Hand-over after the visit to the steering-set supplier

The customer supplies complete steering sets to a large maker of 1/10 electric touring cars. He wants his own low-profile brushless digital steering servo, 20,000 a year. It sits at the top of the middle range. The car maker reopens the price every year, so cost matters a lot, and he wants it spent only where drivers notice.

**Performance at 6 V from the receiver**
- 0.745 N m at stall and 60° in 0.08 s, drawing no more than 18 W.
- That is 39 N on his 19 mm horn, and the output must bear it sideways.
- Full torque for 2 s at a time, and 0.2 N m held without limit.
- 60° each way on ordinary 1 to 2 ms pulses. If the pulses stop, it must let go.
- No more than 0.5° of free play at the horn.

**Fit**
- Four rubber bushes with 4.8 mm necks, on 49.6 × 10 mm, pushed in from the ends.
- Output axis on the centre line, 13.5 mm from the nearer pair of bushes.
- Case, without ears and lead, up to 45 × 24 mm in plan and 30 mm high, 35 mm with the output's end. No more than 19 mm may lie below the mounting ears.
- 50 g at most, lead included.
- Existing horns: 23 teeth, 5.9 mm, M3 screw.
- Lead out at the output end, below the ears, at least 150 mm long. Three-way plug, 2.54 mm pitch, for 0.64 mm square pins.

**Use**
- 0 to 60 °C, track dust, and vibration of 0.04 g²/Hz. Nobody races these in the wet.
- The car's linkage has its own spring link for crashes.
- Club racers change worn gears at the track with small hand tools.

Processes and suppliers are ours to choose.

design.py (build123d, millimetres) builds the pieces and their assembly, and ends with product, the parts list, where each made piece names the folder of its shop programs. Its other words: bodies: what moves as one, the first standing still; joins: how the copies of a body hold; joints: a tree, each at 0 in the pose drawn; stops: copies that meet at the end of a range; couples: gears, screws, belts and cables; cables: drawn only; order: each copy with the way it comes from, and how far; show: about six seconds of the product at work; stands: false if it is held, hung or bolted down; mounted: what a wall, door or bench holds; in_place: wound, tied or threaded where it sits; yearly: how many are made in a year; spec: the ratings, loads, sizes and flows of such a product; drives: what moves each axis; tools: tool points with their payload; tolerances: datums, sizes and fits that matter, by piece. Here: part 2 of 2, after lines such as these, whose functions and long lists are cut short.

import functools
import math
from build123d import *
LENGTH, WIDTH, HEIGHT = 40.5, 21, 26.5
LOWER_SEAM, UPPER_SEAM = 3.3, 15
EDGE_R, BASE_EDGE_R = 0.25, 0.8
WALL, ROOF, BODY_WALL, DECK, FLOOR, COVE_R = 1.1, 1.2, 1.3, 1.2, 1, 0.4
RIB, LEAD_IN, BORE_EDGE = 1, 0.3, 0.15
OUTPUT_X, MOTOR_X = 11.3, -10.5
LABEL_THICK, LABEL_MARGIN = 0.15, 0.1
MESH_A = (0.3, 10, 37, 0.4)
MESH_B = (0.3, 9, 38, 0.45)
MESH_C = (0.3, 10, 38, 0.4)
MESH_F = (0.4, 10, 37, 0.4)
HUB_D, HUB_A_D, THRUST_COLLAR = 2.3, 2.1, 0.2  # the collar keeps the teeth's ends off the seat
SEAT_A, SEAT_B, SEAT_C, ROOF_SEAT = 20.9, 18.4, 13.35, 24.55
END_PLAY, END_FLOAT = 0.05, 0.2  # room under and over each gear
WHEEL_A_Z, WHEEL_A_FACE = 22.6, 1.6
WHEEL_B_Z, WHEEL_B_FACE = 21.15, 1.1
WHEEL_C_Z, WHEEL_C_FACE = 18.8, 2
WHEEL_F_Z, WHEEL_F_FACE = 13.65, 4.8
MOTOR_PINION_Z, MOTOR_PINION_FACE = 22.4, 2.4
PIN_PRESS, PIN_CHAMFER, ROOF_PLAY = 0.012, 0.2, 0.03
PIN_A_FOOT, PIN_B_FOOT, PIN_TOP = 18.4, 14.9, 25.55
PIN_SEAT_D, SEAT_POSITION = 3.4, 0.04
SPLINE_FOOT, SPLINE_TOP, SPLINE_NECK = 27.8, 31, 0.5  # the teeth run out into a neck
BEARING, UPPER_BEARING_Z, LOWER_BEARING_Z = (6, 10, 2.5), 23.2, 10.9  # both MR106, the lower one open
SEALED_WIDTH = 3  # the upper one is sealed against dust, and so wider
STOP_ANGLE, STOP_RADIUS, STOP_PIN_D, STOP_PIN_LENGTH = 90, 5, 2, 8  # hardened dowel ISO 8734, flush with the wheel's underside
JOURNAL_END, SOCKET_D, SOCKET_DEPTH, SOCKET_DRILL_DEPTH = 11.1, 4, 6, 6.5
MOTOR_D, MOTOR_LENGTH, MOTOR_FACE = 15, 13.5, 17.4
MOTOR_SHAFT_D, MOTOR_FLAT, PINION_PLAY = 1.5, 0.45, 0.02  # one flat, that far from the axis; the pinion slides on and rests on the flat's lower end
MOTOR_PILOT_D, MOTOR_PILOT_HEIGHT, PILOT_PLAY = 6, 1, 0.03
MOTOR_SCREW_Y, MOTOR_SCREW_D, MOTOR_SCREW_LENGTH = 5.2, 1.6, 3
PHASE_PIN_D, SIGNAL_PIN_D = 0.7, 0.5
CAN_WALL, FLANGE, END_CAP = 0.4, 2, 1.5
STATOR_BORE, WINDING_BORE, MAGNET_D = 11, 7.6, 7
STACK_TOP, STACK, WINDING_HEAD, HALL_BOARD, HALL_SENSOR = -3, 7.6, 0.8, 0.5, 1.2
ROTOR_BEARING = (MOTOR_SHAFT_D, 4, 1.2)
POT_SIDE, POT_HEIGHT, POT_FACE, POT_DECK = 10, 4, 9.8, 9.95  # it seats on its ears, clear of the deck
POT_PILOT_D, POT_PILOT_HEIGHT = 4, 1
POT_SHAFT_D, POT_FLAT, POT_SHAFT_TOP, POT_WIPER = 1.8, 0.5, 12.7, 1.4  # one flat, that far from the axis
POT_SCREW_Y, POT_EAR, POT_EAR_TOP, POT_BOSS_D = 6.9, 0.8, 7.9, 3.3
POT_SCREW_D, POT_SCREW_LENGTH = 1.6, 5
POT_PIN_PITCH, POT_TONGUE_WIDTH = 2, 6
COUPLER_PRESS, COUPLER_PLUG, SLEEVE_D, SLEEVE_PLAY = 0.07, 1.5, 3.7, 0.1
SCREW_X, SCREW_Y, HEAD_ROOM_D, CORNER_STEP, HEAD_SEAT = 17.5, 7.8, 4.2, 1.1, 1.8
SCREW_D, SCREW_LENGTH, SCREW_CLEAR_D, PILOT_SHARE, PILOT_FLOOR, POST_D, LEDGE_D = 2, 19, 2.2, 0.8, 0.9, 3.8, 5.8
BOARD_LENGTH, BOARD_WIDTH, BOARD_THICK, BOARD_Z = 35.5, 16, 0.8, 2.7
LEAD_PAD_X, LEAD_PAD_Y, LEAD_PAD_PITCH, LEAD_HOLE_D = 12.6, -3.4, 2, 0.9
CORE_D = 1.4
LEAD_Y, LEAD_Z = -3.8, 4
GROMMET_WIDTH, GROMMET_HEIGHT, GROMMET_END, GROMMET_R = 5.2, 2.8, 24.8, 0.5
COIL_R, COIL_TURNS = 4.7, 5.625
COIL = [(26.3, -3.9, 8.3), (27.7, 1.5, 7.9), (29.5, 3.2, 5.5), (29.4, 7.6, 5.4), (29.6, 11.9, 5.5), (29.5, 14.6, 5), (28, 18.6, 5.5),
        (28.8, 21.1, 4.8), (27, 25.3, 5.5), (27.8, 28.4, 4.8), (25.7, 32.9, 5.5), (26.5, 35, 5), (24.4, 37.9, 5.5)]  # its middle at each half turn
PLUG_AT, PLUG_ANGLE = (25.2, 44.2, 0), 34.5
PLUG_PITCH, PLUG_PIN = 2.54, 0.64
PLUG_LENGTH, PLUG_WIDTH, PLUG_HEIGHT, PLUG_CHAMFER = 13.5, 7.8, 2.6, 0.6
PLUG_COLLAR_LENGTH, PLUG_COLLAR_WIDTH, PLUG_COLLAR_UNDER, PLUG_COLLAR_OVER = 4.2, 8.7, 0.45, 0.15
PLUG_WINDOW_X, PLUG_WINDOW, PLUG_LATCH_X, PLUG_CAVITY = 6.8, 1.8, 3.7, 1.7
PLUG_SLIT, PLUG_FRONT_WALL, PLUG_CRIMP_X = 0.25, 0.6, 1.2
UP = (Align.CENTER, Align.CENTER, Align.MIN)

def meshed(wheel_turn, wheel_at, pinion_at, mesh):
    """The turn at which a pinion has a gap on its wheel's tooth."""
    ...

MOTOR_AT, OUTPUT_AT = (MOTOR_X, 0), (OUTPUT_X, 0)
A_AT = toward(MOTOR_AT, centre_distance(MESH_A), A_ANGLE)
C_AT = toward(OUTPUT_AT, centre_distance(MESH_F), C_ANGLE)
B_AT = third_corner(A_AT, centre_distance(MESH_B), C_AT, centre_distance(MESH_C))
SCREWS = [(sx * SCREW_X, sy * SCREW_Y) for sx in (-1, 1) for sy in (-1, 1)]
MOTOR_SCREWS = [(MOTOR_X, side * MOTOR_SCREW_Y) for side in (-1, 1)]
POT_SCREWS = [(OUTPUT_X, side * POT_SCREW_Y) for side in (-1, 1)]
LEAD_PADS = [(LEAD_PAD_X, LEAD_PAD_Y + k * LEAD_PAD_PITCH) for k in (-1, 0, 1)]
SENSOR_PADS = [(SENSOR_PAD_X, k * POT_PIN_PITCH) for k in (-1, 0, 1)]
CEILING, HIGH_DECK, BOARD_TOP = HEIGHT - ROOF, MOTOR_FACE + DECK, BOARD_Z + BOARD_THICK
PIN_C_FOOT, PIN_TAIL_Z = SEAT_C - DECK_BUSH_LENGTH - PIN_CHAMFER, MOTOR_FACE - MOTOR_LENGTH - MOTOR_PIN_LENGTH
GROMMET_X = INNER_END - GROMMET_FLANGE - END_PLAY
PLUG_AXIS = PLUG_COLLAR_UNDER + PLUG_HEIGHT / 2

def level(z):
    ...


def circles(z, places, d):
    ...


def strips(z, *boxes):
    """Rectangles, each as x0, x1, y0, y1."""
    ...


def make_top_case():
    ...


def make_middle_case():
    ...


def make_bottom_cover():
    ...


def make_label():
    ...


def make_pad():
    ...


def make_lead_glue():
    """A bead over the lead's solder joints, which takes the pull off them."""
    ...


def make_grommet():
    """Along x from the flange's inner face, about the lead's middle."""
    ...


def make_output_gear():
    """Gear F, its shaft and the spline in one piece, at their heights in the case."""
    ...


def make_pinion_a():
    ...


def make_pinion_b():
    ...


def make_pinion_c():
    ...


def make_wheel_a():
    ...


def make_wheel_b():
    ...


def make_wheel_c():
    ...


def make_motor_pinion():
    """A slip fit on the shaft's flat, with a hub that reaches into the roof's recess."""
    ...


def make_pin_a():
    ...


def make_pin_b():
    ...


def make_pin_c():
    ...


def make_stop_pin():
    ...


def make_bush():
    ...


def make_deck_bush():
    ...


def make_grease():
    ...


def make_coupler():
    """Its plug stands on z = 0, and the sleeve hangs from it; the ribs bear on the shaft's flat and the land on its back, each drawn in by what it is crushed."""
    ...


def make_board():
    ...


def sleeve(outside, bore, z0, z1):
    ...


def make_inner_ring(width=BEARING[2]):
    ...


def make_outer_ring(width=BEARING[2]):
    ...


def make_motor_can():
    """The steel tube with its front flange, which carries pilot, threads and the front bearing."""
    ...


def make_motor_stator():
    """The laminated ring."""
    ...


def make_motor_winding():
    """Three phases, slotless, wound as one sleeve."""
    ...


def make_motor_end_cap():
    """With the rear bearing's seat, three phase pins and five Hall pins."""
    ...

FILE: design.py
def make_motor_hall_board():
    """A ring with three sensors that face the magnet's end."""
    with BuildPart() as ring:
        with BuildSketch(level(END_CAP - MOTOR_LENGTH)):
            Circle(MOTOR_D / 2 - 2 * CAN_WALL)
            Circle(ROTOR_BEARING[1] / 2, mode=Mode.SUBTRACT)
        extrude(amount=HALL_BOARD)
        with BuildSketch(level(END_CAP - MOTOR_LENGTH + HALL_BOARD)):
            with PolarLocations(MAGNET_D / 2 - HALL_SENSOR / 2, 3):
                Rectangle(HALL_SENSOR, HALL_SENSOR)
        extrude(amount=HALL_BOARD)
    return ring.part


def make_motor_bearing():
    return sleeve(ROTOR_BEARING[1], ROTOR_BEARING[0], 0, ROTOR_BEARING[2])


def make_motor_rotor():
    """The shaft with its two-pole magnet, a flat for the pinion, and spacers that reach to the bearings."""
    front, rear = MOTOR_PILOT_HEIGHT - ROTOR_BEARING[2] - END_PLAY, END_CAP - MOTOR_LENGTH
    with BuildPart() as rotor:
        extrude(circles(rear - ROTOR_BEARING[2], [(0, 0)], MOTOR_SHAFT_D), MOTOR_PINION_Z + MOTOR_PINION_FACE - MOTOR_FACE - rear + ROTOR_BEARING[2])
        chamfer(rotor.faces().sort_by(Axis.Z)[-1].edges(), PIN_CHAMFER)
        extrude(strips(MOTOR_PINION_Z - MOTOR_FACE, (-MOTOR_SHAFT_D, MOTOR_SHAFT_D, MOTOR_FLAT, MOTOR_SHAFT_D)), MOTOR_PINION_FACE, mode=Mode.SUBTRACT)
        extrude(circles(rear, [(0, 0)], HUB_A_D), front - rear)
        extrude(circles(STACK_TOP, [(0, 0)], MAGNET_D), -STACK)
    return rotor.part


# The potentiometer hangs from its front face, z = 0.
def make_potentiometer():
    """With the tongue of its track, from which three pins go straight down into the board."""
    ear_top, pins = POT_EAR_TOP - POT_FACE, [(x - OUTPUT_X, y) for x, y in SENSOR_PADS]
    with BuildPart() as body:
        with BuildSketch():
            RectangleRounded(POT_SIDE, POT_SIDE, RIB)
        extrude(amount=-POT_HEIGHT)
        Cylinder(POT_PILOT_D / 2, POT_PILOT_HEIGHT, align=UP)
        chamfer(body.faces().sort_by(Axis.Z)[-1].edges(), LEAD_IN)
        with BuildSketch(level(ear_top)):
            SlotCenterToCenter(2 * POT_SCREW_Y, POT_BOSS_D, rotation=90)
            with GridLocations(0, 2 * POT_SCREW_Y, 1, 2):
                Circle((POT_SCREW_D + SCREW_CLEAR_D - SCREW_D) / 2, mode=Mode.SUBTRACT)
        extrude(amount=-POT_EAR)
        extrude(strips(-POT_HEIGHT, (pins[0][0] - RIB, 0, -POT_TONGUE_WIDTH / 2, POT_TONGUE_WIDTH / 2)), POT_EAR)
        extrude(circles(PIN_TAIL_Z - POT_FACE, pins, SIGNAL_PIN_D), POT_FACE - POT_HEIGHT - PIN_TAIL_Z)
        chamfer(body.edges().group_by(Axis.Z)[0], BORE_EDGE)
        extrude(circles(POT_PILOT_HEIGHT, [(0, 0)], POT_SHAFT_D + END_PLAY), -POT_HEIGHT - END_FLOAT, mode=Mode.SUBTRACT)
        extrude(circles(-WALL, [(0, 0)], POT_SIDE - 2 * RIB), -POT_WIPER - 2 * END_PLAY, mode=Mode.SUBTRACT)
    return body.part


def make_potentiometer_shaft():
    """With the wiper's disc inside the body; at mid-track the flat faces +y."""
    top = POT_SHAFT_TOP - POT_FACE
    with BuildPart() as shaft:
        extrude(circles(POT_PILOT_HEIGHT - POT_HEIGHT, [(0, 0)], POT_SHAFT_D), top + POT_HEIGHT - POT_PILOT_HEIGHT)
        extrude(circles(-WALL - END_PLAY, [(0, 0)], POT_SIDE - 3 * RIB), -POT_WIPER)
        extrude(strips(POT_PILOT_HEIGHT, (-POT_SHAFT_D, POT_SHAFT_D, POT_FLAT, POT_SHAFT_D)), top, mode=Mode.SUBTRACT)
        chamfer(shaft.faces().sort_by(Axis.Z)[-1].edges(), EDGE_R)
    return shaft.part


def pan_head_screw(d, length, head_d, head_height, tip_d, tip_length):
    with BuildPart() as screw:
        with BuildSketch(Plane.XZ):
            with BuildLine():
                Polyline((head_d / 2, 0.45 * head_height), (head_d / 2, 0), (d / 2, 0), (d / 2, tip_length - length), (tip_d / 2, -length), (0, -length), (0, head_height), (0.32 * head_d, head_height))
                TangentArc((head_d / 2, 0.45 * head_height), (0.32 * head_d, head_height), tangent=(0, 1))
            make_face()
        revolve(axis=Axis.Z)
        with BuildSketch(level(head_height)):
            Rectangle(d, d / 4)
            Rectangle(d / 4, d)
        extrude(amount=-0.6 * head_height, mode=Mode.SUBTRACT)
    return screw.part


def make_case_screw():
    return pan_head_screw(SCREW_D, SCREW_LENGTH, 3.8, 1.66, 0.4, 1.6)


def make_motor_screw():
    return pan_head_screw(MOTOR_SCREW_D, MOTOR_SCREW_LENGTH, 3.2, 1.3, 1.2, 0.2)


def make_sensor_screw():
    return pan_head_screw(POT_SCREW_D, POT_SCREW_LENGTH, 3.04, 1.33, 0.32, 1.28)


def make_plug_housing():
    """Along x from the rear, standing on its collar."""
    top, floor = PLUG_COLLAR_UNDER + PLUG_HEIGHT, PLUG_AXIS + PLUG_CAVITY / 2
    ways = [k * PLUG_PITCH for k in (-1, 0, 1)]
    with BuildPart() as plug:
        with BuildSketch(Plane.YZ) as nose:
            with Locations((0, PLUG_AXIS)):
                Rectangle(PLUG_WIDTH, PLUG_HEIGHT)
            chamfer(nose.vertices().group_by(Axis.Y)[0], PLUG_CHAMFER)
        extrude(amount=PLUG_LENGTH)
        extrude(strips(0, (0, PLUG_COLLAR_LENGTH, -PLUG_COLLAR_WIDTH / 2, PLUG_COLLAR_WIDTH / 2)), PLUG_AXIS + PLUG_CHAMFER)
        extrude(strips(0, (0, PLUG_LATCH_X, -PLUG_COLLAR_WIDTH / 2, PLUG_COLLAR_WIDTH / 2)), top + PLUG_COLLAR_OVER)
        with BuildSketch(Plane.YZ):
            with Locations((0, PLUG_AXIS)), GridLocations(PLUG_PITCH, 0, 3, 1):
                Rectangle(PLUG_CAVITY, PLUG_CAVITY)
        extrude(amount=PLUG_LENGTH - PLUG_FRONT_WALL, mode=Mode.SUBTRACT)
        with BuildSketch(Plane.YZ.offset(PLUG_LENGTH)):
            with Locations((0, PLUG_AXIS)), GridLocations(PLUG_PITCH, 0, 3, 1):
                Rectangle(PLUG_CAVITY - PLUG_SLIT, PLUG_CAVITY - PLUG_SLIT)
        extrude(amount=-PLUG_FRONT_WALL, taper=25, mode=Mode.SUBTRACT)
        # Windows, the slits beside the three latches, and two shallow flutes on each face of the nose
        window_end = PLUG_WINDOW_X + PLUG_WINDOW
        extrude(strips(floor, (PLUG_WINDOW_X, window_end, -PLUG_WIDTH, PLUG_WIDTH)), PLUG_HEIGHT, mode=Mode.SUBTRACT)
        slits = [(PLUG_LATCH_X, PLUG_WINDOW_X, y + side * PLUG_CAVITY / 2, y + side * (PLUG_CAVITY / 2 - PLUG_SLIT)) for y in ways for side in (-1, 1)]
        extrude(strips(floor, *slits), PLUG_HEIGHT, mode=Mode.SUBTRACT)
        flutes = [(window_end, PLUG_LENGTH - PLUG_FRONT_WALL, y - PLUG_SLIT, y + PLUG_SLIT) for y in (-PLUG_PITCH / 2, PLUG_PITCH / 2)]
        extrude(strips(top, *flutes), -PLUG_COLLAR_OVER, mode=Mode.SUBTRACT)
        extrude(strips(PLUG_COLLAR_UNDER, *[(PLUG_COLLAR_LENGTH, *flute[1:]) for flute in flutes]), PLUG_COLLAR_OVER, mode=Mode.SUBTRACT)
        barbs = [(PLUG_WINDOW_X - PLUG_FRONT_WALL, PLUG_WINDOW_X, y - PLUG_CAVITY / 2 + PLUG_SLIT, y + PLUG_CAVITY / 2 - PLUG_SLIT) for y in ways]
        extrude(strips(floor, *barbs), -PLUG_FRONT_WALL / 2)
    return plug.part


def make_contact():
    """A socket box for the pin and a barrel crimped on the core, in the plug's x."""
    side = PLUG_CAVITY - 2 * END_PLAY
    with BuildPart() as contact:
        with BuildSketch(Plane.YZ.offset(PLUG_WINDOW_X)):
            Rectangle(side, side)
            Rectangle(PLUG_PIN, PLUG_PIN, mode=Mode.SUBTRACT)
        extrude(amount=PLUG_LENGTH - PLUG_FRONT_WALL - PLUG_WINDOW_X - END_PLAY)
        with Locations((PLUG_WINDOW_X, 0, -side / 2)):
            Box(PLUG_WINDOW_X - PLUG_CRIMP_X, side / 2, side / 4, align=(Align.MAX, Align.CENTER, Align.MIN))
        with BuildSketch(Plane.YZ.offset(PLUG_CRIMP_X)):
            Rectangle(side, side)
        extrude(amount=PLUG_LATCH_X - PLUG_CRIMP_X)
        with BuildSketch(Plane.YZ.offset(PLUG_CRIMP_X)):
            Circle(CORE_D / 2)
        extrude(amount=PLUG_LATCH_X - PLUG_CRIMP_X - PLUG_FRONT_WALL, mode=Mode.SUBTRACT)
    return contact.part


def coil_point(turns):
    k = min(int(turns * 2), len(COIL) - 2)
    x, y, z = (a + (b - a) * (turns * 2 - k) for a, b in zip(COIL[k], COIL[k + 1]))
    return Vector(x + COIL_R * math.sin(2 * math.pi * turns), y, z - COIL_R * math.cos(2 * math.pi * turns))


def lead_core(k):
    """Core k of the lead, from its pad on the board through the grommet and the coil to its contact."""
    y, ahead, (pad_x, pad_y) = LEAD_Y + k * CORE_D, Vector(1, 0, 0), LEAD_PADS[k + 1]
    way = [(Vector(pad_x, pad_y, BOARD_TOP + CORE_D / 2), ahead), (Vector(GROMMET_X, y, LEAD_Z), ahead), (Vector(GROMMET_END, y, LEAD_Z), ahead)]
    for turns in (n / 8 for n in range(1, round(8 * COIL_TURNS) + 1)):
        heading = (coil_point(turns + 0.06) - coil_point(turns - 0.06)).normalized()
        across = (Vector(0, 1, 0) - heading * heading.Y).normalized()
        way.append((coil_point(turns) + across * k * CORE_D, heading))
    plug = Plane(PLUG_AT).rotated((0, 0, PLUG_ANGLE))
    way += [(plug.from_local_coords((x, k * PLUG_PITCH, PLUG_AXIS)), plug.x_dir) for x in (0, PLUG_LATCH_X - PLUG_FRONT_WALL)]
    return [["frame", list(at), list(heading)] for at, heading in way]


C_TURN = meshed(0, OUTPUT_AT, C_AT, MESH_F)
B_TURN = meshed(C_TURN, C_AT, B_AT, MESH_C)
A_TURN = meshed(B_TURN, B_AT, A_AT, MESH_B)
MOTOR_TURN = meshed(A_TURN, A_AT, MOTOR_AT, MESH_A)

if __name__ == "__main__":
    motor, sensor, plug = Location((*MOTOR_AT, MOTOR_FACE)), Location((*OUTPUT_AT, POT_FACE)), Location(PLUG_AT, PLUG_ANGLE)
    upper, lower, flipped = Location((*OUTPUT_AT, UPPER_BEARING_Z)), Location((*OUTPUT_AT, LOWER_BEARING_Z)), Rotation(180, 0, 0)
    roof_bush, grease, inner_ring, outer_ring = make_bush(), make_grease(), make_inner_ring(), make_outer_ring()
    motor_bearing, contact = make_motor_bearing(), make_contact()
    case_screw, motor_screw, sensor_screw = make_case_screw(), make_motor_screw(), make_sensor_screw()
    assembly = Compound(children=[
        Location() * make_middle_case(),  # Middle case-1
        Location() * make_top_case(),  # Top case-1
        Location() * make_bottom_cover(),  # Bottom cover-1
        Location((0, 0, HEIGHT - LABEL_THICK)) * make_label(),  # Label-1
        *[Location((*at, HEAD_SEAT)) * flipped * case_screw for at in SCREWS],  # Case screw
        Location((*OUTPUT_AT, 0)) * make_output_gear(),  # Output gear-1
        Location((OUTPUT_X + STOP_RADIUS, 0, WHEEL_F_Z)) * make_stop_pin(),  # Stop pin-1
        Location((*OUTPUT_AT, JOURNAL_END + SOCKET_DEPTH - COUPLER_PLUG)) * make_coupler(),  # Sensor coupler-1
        upper * make_inner_ring(SEALED_WIDTH),  # Upper bearing inner ring-1
        upper * make_outer_ring(SEALED_WIDTH),  # Upper bearing outer ring-1
        lower * inner_ring,  # Lower bearing inner ring-1
        lower * outer_ring,  # Lower bearing outer ring-1
        Location((*A_AT, SEAT_A + END_PLAY), A_TURN) * make_pinion_a(),  # Pinion A-1
        Location((*A_AT, WHEEL_A_Z), A_TURN) * make_wheel_a(),  # Wheel A-1
        Location((*B_AT, SEAT_B + END_PLAY), B_TURN) * make_pinion_b(),  # Pinion B-1
        Location((*B_AT, WHEEL_B_Z), B_TURN) * make_wheel_b(),  # Wheel B-1
        Location((*C_AT, SEAT_C + END_PLAY), C_TURN) * make_pinion_c(),  # Pinion C-1
        Location((*C_AT, WHEEL_C_Z), C_TURN) * make_wheel_c(),  # Wheel C-1
        Location((*A_AT, PIN_A_FOOT)) * make_pin_a(),  # Gear pin A-1
        Location((*B_AT, PIN_B_FOOT)) * make_pin_b(),  # Gear pin B-1
        Location((*C_AT, PIN_C_FOOT)) * make_pin_c(),  # Gear pin C-1
        *[Location((*at, ROOF_SEAT)) * roof_bush for at in (B_AT, C_AT)],  # Pin bush
        Location((*C_AT, SEAT_C)) * flipped * make_deck_bush(),  # Deck bush-1
        *[Location((*at, seat)) * grease for at, seat in ((C_AT, SEAT_C), (B_AT, SEAT_B), (A_AT, SEAT_A))],  # Gear grease
        motor * make_motor_can(),  # Motor can-1
        motor * make_motor_stator(),  # Motor stator-1
        motor * make_motor_winding(),  # Motor winding-1
        motor * make_motor_end_cap(),  # Motor end cap-1
        motor * make_motor_hall_board(),  # Motor Hall board-1
        *[motor * Location((0, 0, z - ROTOR_BEARING[2])) * motor_bearing for z in (MOTOR_PILOT_HEIGHT, END_CAP - MOTOR_LENGTH)],  # Motor bearing
        Location((*MOTOR_AT, MOTOR_FACE), MOTOR_TURN) * make_motor_rotor(),  # Motor rotor-1
        Location((*MOTOR_AT, MOTOR_PINION_Z), MOTOR_TURN) * make_motor_pinion(),  # Motor pinion-1
        *[Location((*at, HIGH_DECK)) * motor_screw for at in MOTOR_SCREWS],  # Motor screw
        sensor * make_potentiometer(),  # Potentiometer-1
        sensor * make_potentiometer_shaft(),  # Potentiometer shaft-1
        *[Location((*at, POT_EAR_TOP - POT_EAR)) * flipped * sensor_screw for at in POT_SCREWS],  # Sensor screw
        Location((0, 0, BOARD_Z)) * make_board(),  # Control board-1
        Location((LEAD_PAD_X, LEAD_PAD_Y, BOARD_TOP)) * make_lead_glue(),  # Lead glue-1
        Location((0, 0, FLOOR)) * make_pad(),  # Insulating pad-1
        Location((GROMMET_X, LEAD_Y, LEAD_Z)) * make_grommet(),  # Grommet-1
        plug * make_plug_housing(),  # Plug housing-1
        *[plug * Location((0, k * PLUG_PITCH, PLUG_AXIS)) * contact for k in (-1, 0, 1)],  # Socket contact
    ])

STALL_TORQUE, SPEED, HORN_FORCE = 0.745, 750, 39  # N m, degrees a second, and N on the 19 mm horn, at 6 V
CASE = {"material": "PA6-GF30", "finish": "#3a3a3e plastic"}
GEAR = {"material": "case-hardening steel 16MnCr5", "finish": "steel"}  # thinly cased, to 58 HRC
BRASS = {"material": "brass C360", "finish": "brass"}
PIN = {"material": "bearing steel 100Cr6", "finish": "steel"}
MOTOR = "brushless motor 15 x 13.5, 6 V 3 A, 29000 rpm, 5.5 mNm stalled, with three Hall sensors and a flatted shaft end"
SENSOR = "potentiometer 5k, conductive plastic, 220 degrees between its own stops, with a D shaft and board pins"
PLUG = "servo lead 3 x 24 AWG with three-way plug, 2.54 pitch, 3 A"
RING = {"bought": "ball bearing MR106 6x10x2.5", "material": "steel", "finish": "steel"}
SEALED_RING = {**RING, "bought": "ball bearing MR106-2RS 6x10x3"}
MOTOR_PARTS = ["Motor can-1", "Motor stator-1", "Motor winding-1", "Motor end cap-1", "Motor Hall board-1", "Motor bearing-1", "Motor bearing-2", "Motor rotor-1"]
ABOVE, BELOW = [0, 0, 1], [0, 0, -1]


def copies(name, count):
    return [f"{name}-{k + 1}" for k in range(count)]


def put(names, way, travel):
    return {"put": names, "from": way, "travel": travel}


def spindle(name, at, z):
    return {"name": name, "type": "hinge", "on": "frame", "moves": name, "at": [*at, z], "axis": ABOVE}


def gearing(follows, drive, mesh, between):
    return {"follows": follows, "drive": drive, "ratio": -mesh[2] / mesh[1], "between": between}


product = {
    "name": "Low-profile brushless digital steering servo",
    "yearly": 20000,
    "pieces": {
        "Middle case": {"folder": "middle_case", **CASE},
        "Top case": {"folder": "top_case", **CASE},
        "Bottom cover": {"folder": "bottom_cover", **CASE},
        "Label": {"folder": "label", "material": "PET", "finish": "#1c1a1a plastic"},
        "Case screw": {"bought": f"TAPPING {SCREW_D}x{SCREW_LENGTH}"},
        "Output gear": {"folder": "output_gear", "material": "aluminium 7075-T6", "finish": "aluminium"},  # its teeth are hard anodised
        "Stop pin": {"bought": f"hardened dowel pin ISO 8734 {STOP_PIN_D}m6x{STOP_PIN_LENGTH}", "material": "bearing steel 100Cr6", "finish": "steel", "grams": 0.2},
        "Sensor coupler": {"folder": "sensor_coupler", "material": "acetal (POM)", "finish": "white plastic"},
        "Upper bearing inner ring": {**SEALED_RING, "grams": 0.25},
        "Upper bearing outer ring": {**SEALED_RING, "grams": 0.5},
        "Lower bearing inner ring": {**RING, "grams": 0.2},
        "Lower bearing outer ring": {**RING, "grams": 0.4},
        "Pinion A": {"folder": "pinion_a", **GEAR},
        "Wheel A": {"folder": "wheel_a", "material": "acetal (POM)", "finish": "white plastic"},
        "Pinion B": {"folder": "pinion_b", **GEAR},
        "Wheel B": {"folder": "wheel_b", **GEAR},
        "Pinion C": {"folder": "pinion_c", **GEAR},
        "Wheel C": {"folder": "wheel_c", **GEAR},
        "Gear pin A": {"folder": "gear_pin_a", **PIN},
        "Gear pin B": {"folder": "gear_pin_b", **PIN},
        "Gear pin C": {"folder": "gear_pin_c", **PIN},
        "Pin bush": {"folder": "pin_bush", **BRASS},
        "Deck bush": {"folder": "deck_bush", **BRASS},
        "Gear grease": {"bought": "synthetic gear grease with PTFE, NLGI 2, safe on plastics, one dab for a gear's pin and teeth", "material": "grease", "finish": "white plastic"},
        "Motor can": {"bought": MOTOR, "material": "steel", "finish": "zinc steel", "grams": 4.6,
                      "threads": [{"male": False, "d": MOTOR_SCREW_D, "pitch": 0.35, "from": [0, y, 0], "to": [0, y, -FLANGE]} for _, y in MOTOR_SCREWS]},
        "Motor stator": {"bought": MOTOR, "material": "steel", "finish": "blackened steel", "grams": 3.7},
        "Motor winding": {"bought": MOTOR, "material": "copper", "finish": "copper", "grams": 3},
        "Motor end cap": {"bought": MOTOR, "material": "PBT-GF30", "finish": "black plastic", "grams": 0.45},
        "Motor Hall board": {"bought": MOTOR, "material": "FR4", "finish": "green plastic", "grams": 0.15},
        "Motor bearing": {"bought": MOTOR, "material": "steel", "finish": "steel", "grams": 0.1},
        "Motor rotor": {"bought": MOTOR, "material": "steel", "finish": "steel", "grams": 2.4},
        "Motor pinion": {"folder": "motor_pinion", **BRASS},
        "Motor screw": {"bought": f"ISO7045 M{MOTOR_SCREW_D}x{MOTOR_SCREW_LENGTH}"},  # set with thread lock
        "Potentiometer": {"bought": SENSOR, "material": "PBT-GF30", "finish": "black plastic", "grams": 0.9},
        "Potentiometer shaft": {"bought": SENSOR, "material": "brass", "finish": "brass", "grams": 0.6},
        "Sensor screw": {"bought": f"TAPPING {POT_SCREW_D}x{POT_SCREW_LENGTH}"},
        "Control board": {"folder": "control_board", "material": "FR4", "finish": "green plastic"},
        "Lead glue": {"bought": "neutral-cure silicone adhesive, one bead", "material": "silicone rubber", "finish": "white rubber", "grams": 0.03},
        "Insulating pad": {"folder": "insulating_pad", "material": "foam", "finish": "dark grey foam"},
        "Grommet": {"folder": "grommet", "material": "rubber NBR", "finish": "black rubber"},
        "Plug housing": {"bought": PLUG, "material": "PA6", "finish": "#5d63bd plastic", "grams": 0.25},
        "Socket contact": {"bought": PLUG, "material": "phosphor bronze", "finish": "gold", "grams": 0.08},
    },
    "bodies": {
        "frame": [],
        "output": ["Output gear-1", "Stop pin-1", "Sensor coupler-1", "Potentiometer shaft-1", "Upper bearing inner ring-1", "Lower bearing inner ring-1"],  # the rings are slip fits
        "gear C": ["Pinion C-1", "Wheel C-1"],
        "gear B": ["Pinion B-1", "Wheel B-1"],
        "gear A": ["Pinion A-1", "Wheel A-1"],
        "rotor": ["Motor rotor-1", "Motor pinion-1"],
    },
    "joins": [
        ["Wheel A-1", "Pinion A-1", "overmould"], ["Wheel B-1", "Pinion B-1", "press"], ["Wheel C-1", "Pinion C-1", "press"],
        ["Stop pin-1", "Output gear-1", "press"], ["Sensor coupler-1", "Output gear-1", "press"], ["Potentiometer shaft-1", "Sensor coupler-1", "press"],
        ["Upper bearing outer ring-1", "Top case-1", "press"], ["Lower bearing outer ring-1", "Middle case-1", "press"],  # each also has a shoulder, and the shaft behind it
        ["Deck bush-1", "Middle case-1", "press"], ["Pin bush-1", "Top case-1", "press"], ["Pin bush-2", "Top case-1", "press"],
        ["Gear pin A-1", "Middle case-1", "press"], ["Gear pin B-1", "Middle case-1", "press"], ["Gear pin C-1", "Deck bush-1", "press"],  # each down to its seat's floor
        ["Control board-1", "Motor end cap-1", "solder"], ["Control board-1", "Potentiometer-1", "solder"],  # to their metal pins
        ["Lead glue-1", "Control board-1", "glue"], ["Insulating pad-1", "Bottom cover-1", "glue"], ["Label-1", "Top case-1", "glue"],
    ],
    "joints": [
        {**spindle("output", OUTPUT_AT, WHEEL_F_Z), "range": [-STOP_ANGLE, STOP_ANGLE]},  # the usual pulses command 60 degrees each way
        spindle("gear C", C_AT, WHEEL_C_Z), spindle("gear B", B_AT, WHEEL_B_Z), spindle("gear A", A_AT, WHEEL_A_Z), spindle("rotor", MOTOR_AT, MOTOR_FACE),
    ],
    "stops": [{"joint": "output", "at": side * STOP_ANGLE, "between": ["Stop pin-1", "Top case-1"]} for side in (-1, 1)],
    "couples": [
        gearing("gear C", "output", MESH_F, ["Pinion C-1", "Output gear-1"]),
        gearing("gear B", "gear C", MESH_C, ["Pinion B-1", "Wheel C-1"]),
        gearing("gear A", "gear B", MESH_B, ["Pinion A-1", "Wheel B-1"]),
        gearing("rotor", "gear A", MESH_A, ["Motor pinion-1", "Wheel A-1"]),
    ],
    # The motor gives it for 3 seconds at a time; then the board cuts the current back to 1 A, at which it holds 0.25 N m for good.
    "drives": [{"joint": "output", "by": ["Motor stator-1", "Motor rotor-1"], "rated": STALL_TORQUE, "peak": STALL_TORQUE, "speed": SPEED, "brake": False}],
    # Rails: 6 V, 3 A at stall, from the receiver by the red and black cores to J1, and through the shunt R19 to the three half bridges; 3.3 V, 20 mA, from U2 to controller and sensors.
    # Motor: phases U, V, W from the bridges Q1 to Q6 by its three pins in M1; its Hall sensors by five pins in J2 to the controller U1.
    # Potentiometer: its three pins in RV1, its wiper to U1's converter. Command pulses: the blue core to J1 and U1.
    # Overload: U3 reads the shunt, and the thermistor RT1 lies under the motor's end; both go to U1, which cuts the current back by its square and time, and stops the drive at 90 C.
    # There is no brake, fan or stop button: U1 commands no more than 60 degrees each way, and opens the bridges when the pulses cease or the wiper reads out of range.
    "cables": [{"d": CORE_D, "finish": f"{colour} plastic", "through": lead_core(k)} for k, colour in ((-1, "#1a1a1a"), (0, "#dc3c48"), (1, "#1278c8"))],
    "order": [
        {"put": ["Middle case-1"]},
        {"group": "pin C set", "steps": [{"put": ["Deck bush-1"]}, put(["Gear pin C-1"], ABOVE, 6)]},  # on a steel anvil, whose recess stops the pin with its chamfer out of the bush
        put(["@pin C set"], ABOVE, 12),  # a hollow ram bears on the bush, and an anvil under the deck's boss
        put(MOTOR_PARTS, BELOW, 26),
        put(copies("Motor screw", 2), ABOVE, 10),
        put(["Potentiometer-1", "Potentiometer shaft-1"], BELOW, 16),
        put(copies("Sensor screw", 2), BELOW, 14),
        {"group": "wired board", "steps": [{"put": ["Control board-1"]}, put(["Lead glue-1"], ABOVE, 5)]},
        put(["Grommet-1"], BELOW, 8),  # it is threaded on the lead and goes in with the board
        put(["@wired board"], BELOW, 8),  # over the pins of motor and potentiometer, which are then soldered from below
        put(["Plug housing-1", *copies("Socket contact", 3)], ABOVE, 10),  # the plug comes crimped on the lead
        put(["Lower bearing inner ring-1", "Lower bearing outer ring-1"], ABOVE, 12),
        put([f"Gear pin {gear}-1" for gear in "AB"], ABOVE, 12),
        {"group": "output shaft", "steps": [{"put": ["Output gear-1"]}, put(["Stop pin-1"], BELOW, 12), put(["Sensor coupler-1"], BELOW, 8)]},
        put(["@output shaft"], ABOVE, 16),
        put(["Motor pinion-1"], ABOVE, 12),  # it slides down to the end of the shaft's flat
        # Each gear's pin and teeth are greased as it goes in. Wheels B and C are pressed on; wheel A is moulded round its pinion
        *[step for gear, grease in zip("CBA", copies("Gear grease", 3)) for step in (
            {"put": [grease], "in_place": "poured"},
            {"group": f"gear {gear} set", "steps": [{"put": [f"Pinion {gear}-1"]}, put([f"Wheel {gear}-1"], ABOVE, 8)]},
            put([f"@gear {gear} set"], ABOVE, 18))],
        {"group": "top", "steps": [{"put": ["Top case-1"]}, put(copies("Pin bush", 2), BELOW, 14), put(["Upper bearing inner ring-1", "Upper bearing outer ring-1"], BELOW, 14)]},
        put(["@top"], ABOVE, 20),
        {"group": "bottom", "steps": [{"put": ["Bottom cover-1"]}, put(["Insulating pad-1"], ABOVE, 6)]},
        put(["@bottom"], BELOW, 8),
        put(copies("Case screw", 4), BELOW, 22),
        put(["Label-1"], ABOVE, 8),
    ],
    "show": [{"move": {"output": angle}, "seconds": seconds} for angle, seconds in ((60, 1), (-60, 1.5), (0, 0.8), (30, 0.5), (-30, 0.8), (60, 0.9), (0, 0.8))],
    "tools": [{"on": "Output gear-1", "at": [*OUTPUT_AT, SPLINE_TOP], "payload_kg": 4}],  # it carries no weight: this is the steering link's sideways pull on the horn
    "spec": {
        "grams": 44, "volts": 6, "watts": 18, "use": "radio-controlled model car", "celsius": [0, 60], "g2_per_hz": 0.04,  # the mass includes the lead; the watts are at stall
        "loads": [{"joint": "output", "newton_metres": STALL_TORQUE}, {"on": "Output gear-1", "newtons": HORN_FORCE, "way": [0, 1, 0], "at": [*OUTPUT_AT, SPLINE_TOP]}],
        "mates": [["Output gear-1", "M3"]],
    },
    "tolerances": {  # the seats that set the gears' centre distances; the moulds' core pins are reset after the first shots
        "Middle case": {"datums": [[0, WIDTH / 2 - WALL / 2, UPPER_SEAM], [*OUTPUT_AT, LOWER_BEARING_Z + 1]],
                        "features": [{"at": [*at, z - 1], "position": SEAT_POSITION} for at, z in ((MOTOR_AT, HIGH_DECK + 0.5), (A_AT, SEAT_A), (B_AT, SEAT_B), (C_AT, SEAT_C))]},
        "Top case": {"datums": [[0, WIDTH / 2 - WALL / 2, UPPER_SEAM], [*OUTPUT_AT, UPPER_BEARING_Z + 1]],
                     "features": [{"at": [*at, ROOF_SEAT + 1], "position": SEAT_POSITION} for at in (A_AT, B_AT, C_AT)]},
    },
    "stands": False, "mounted": ["Top case-1"],  # the ears are screwed to the car's servo posts
}
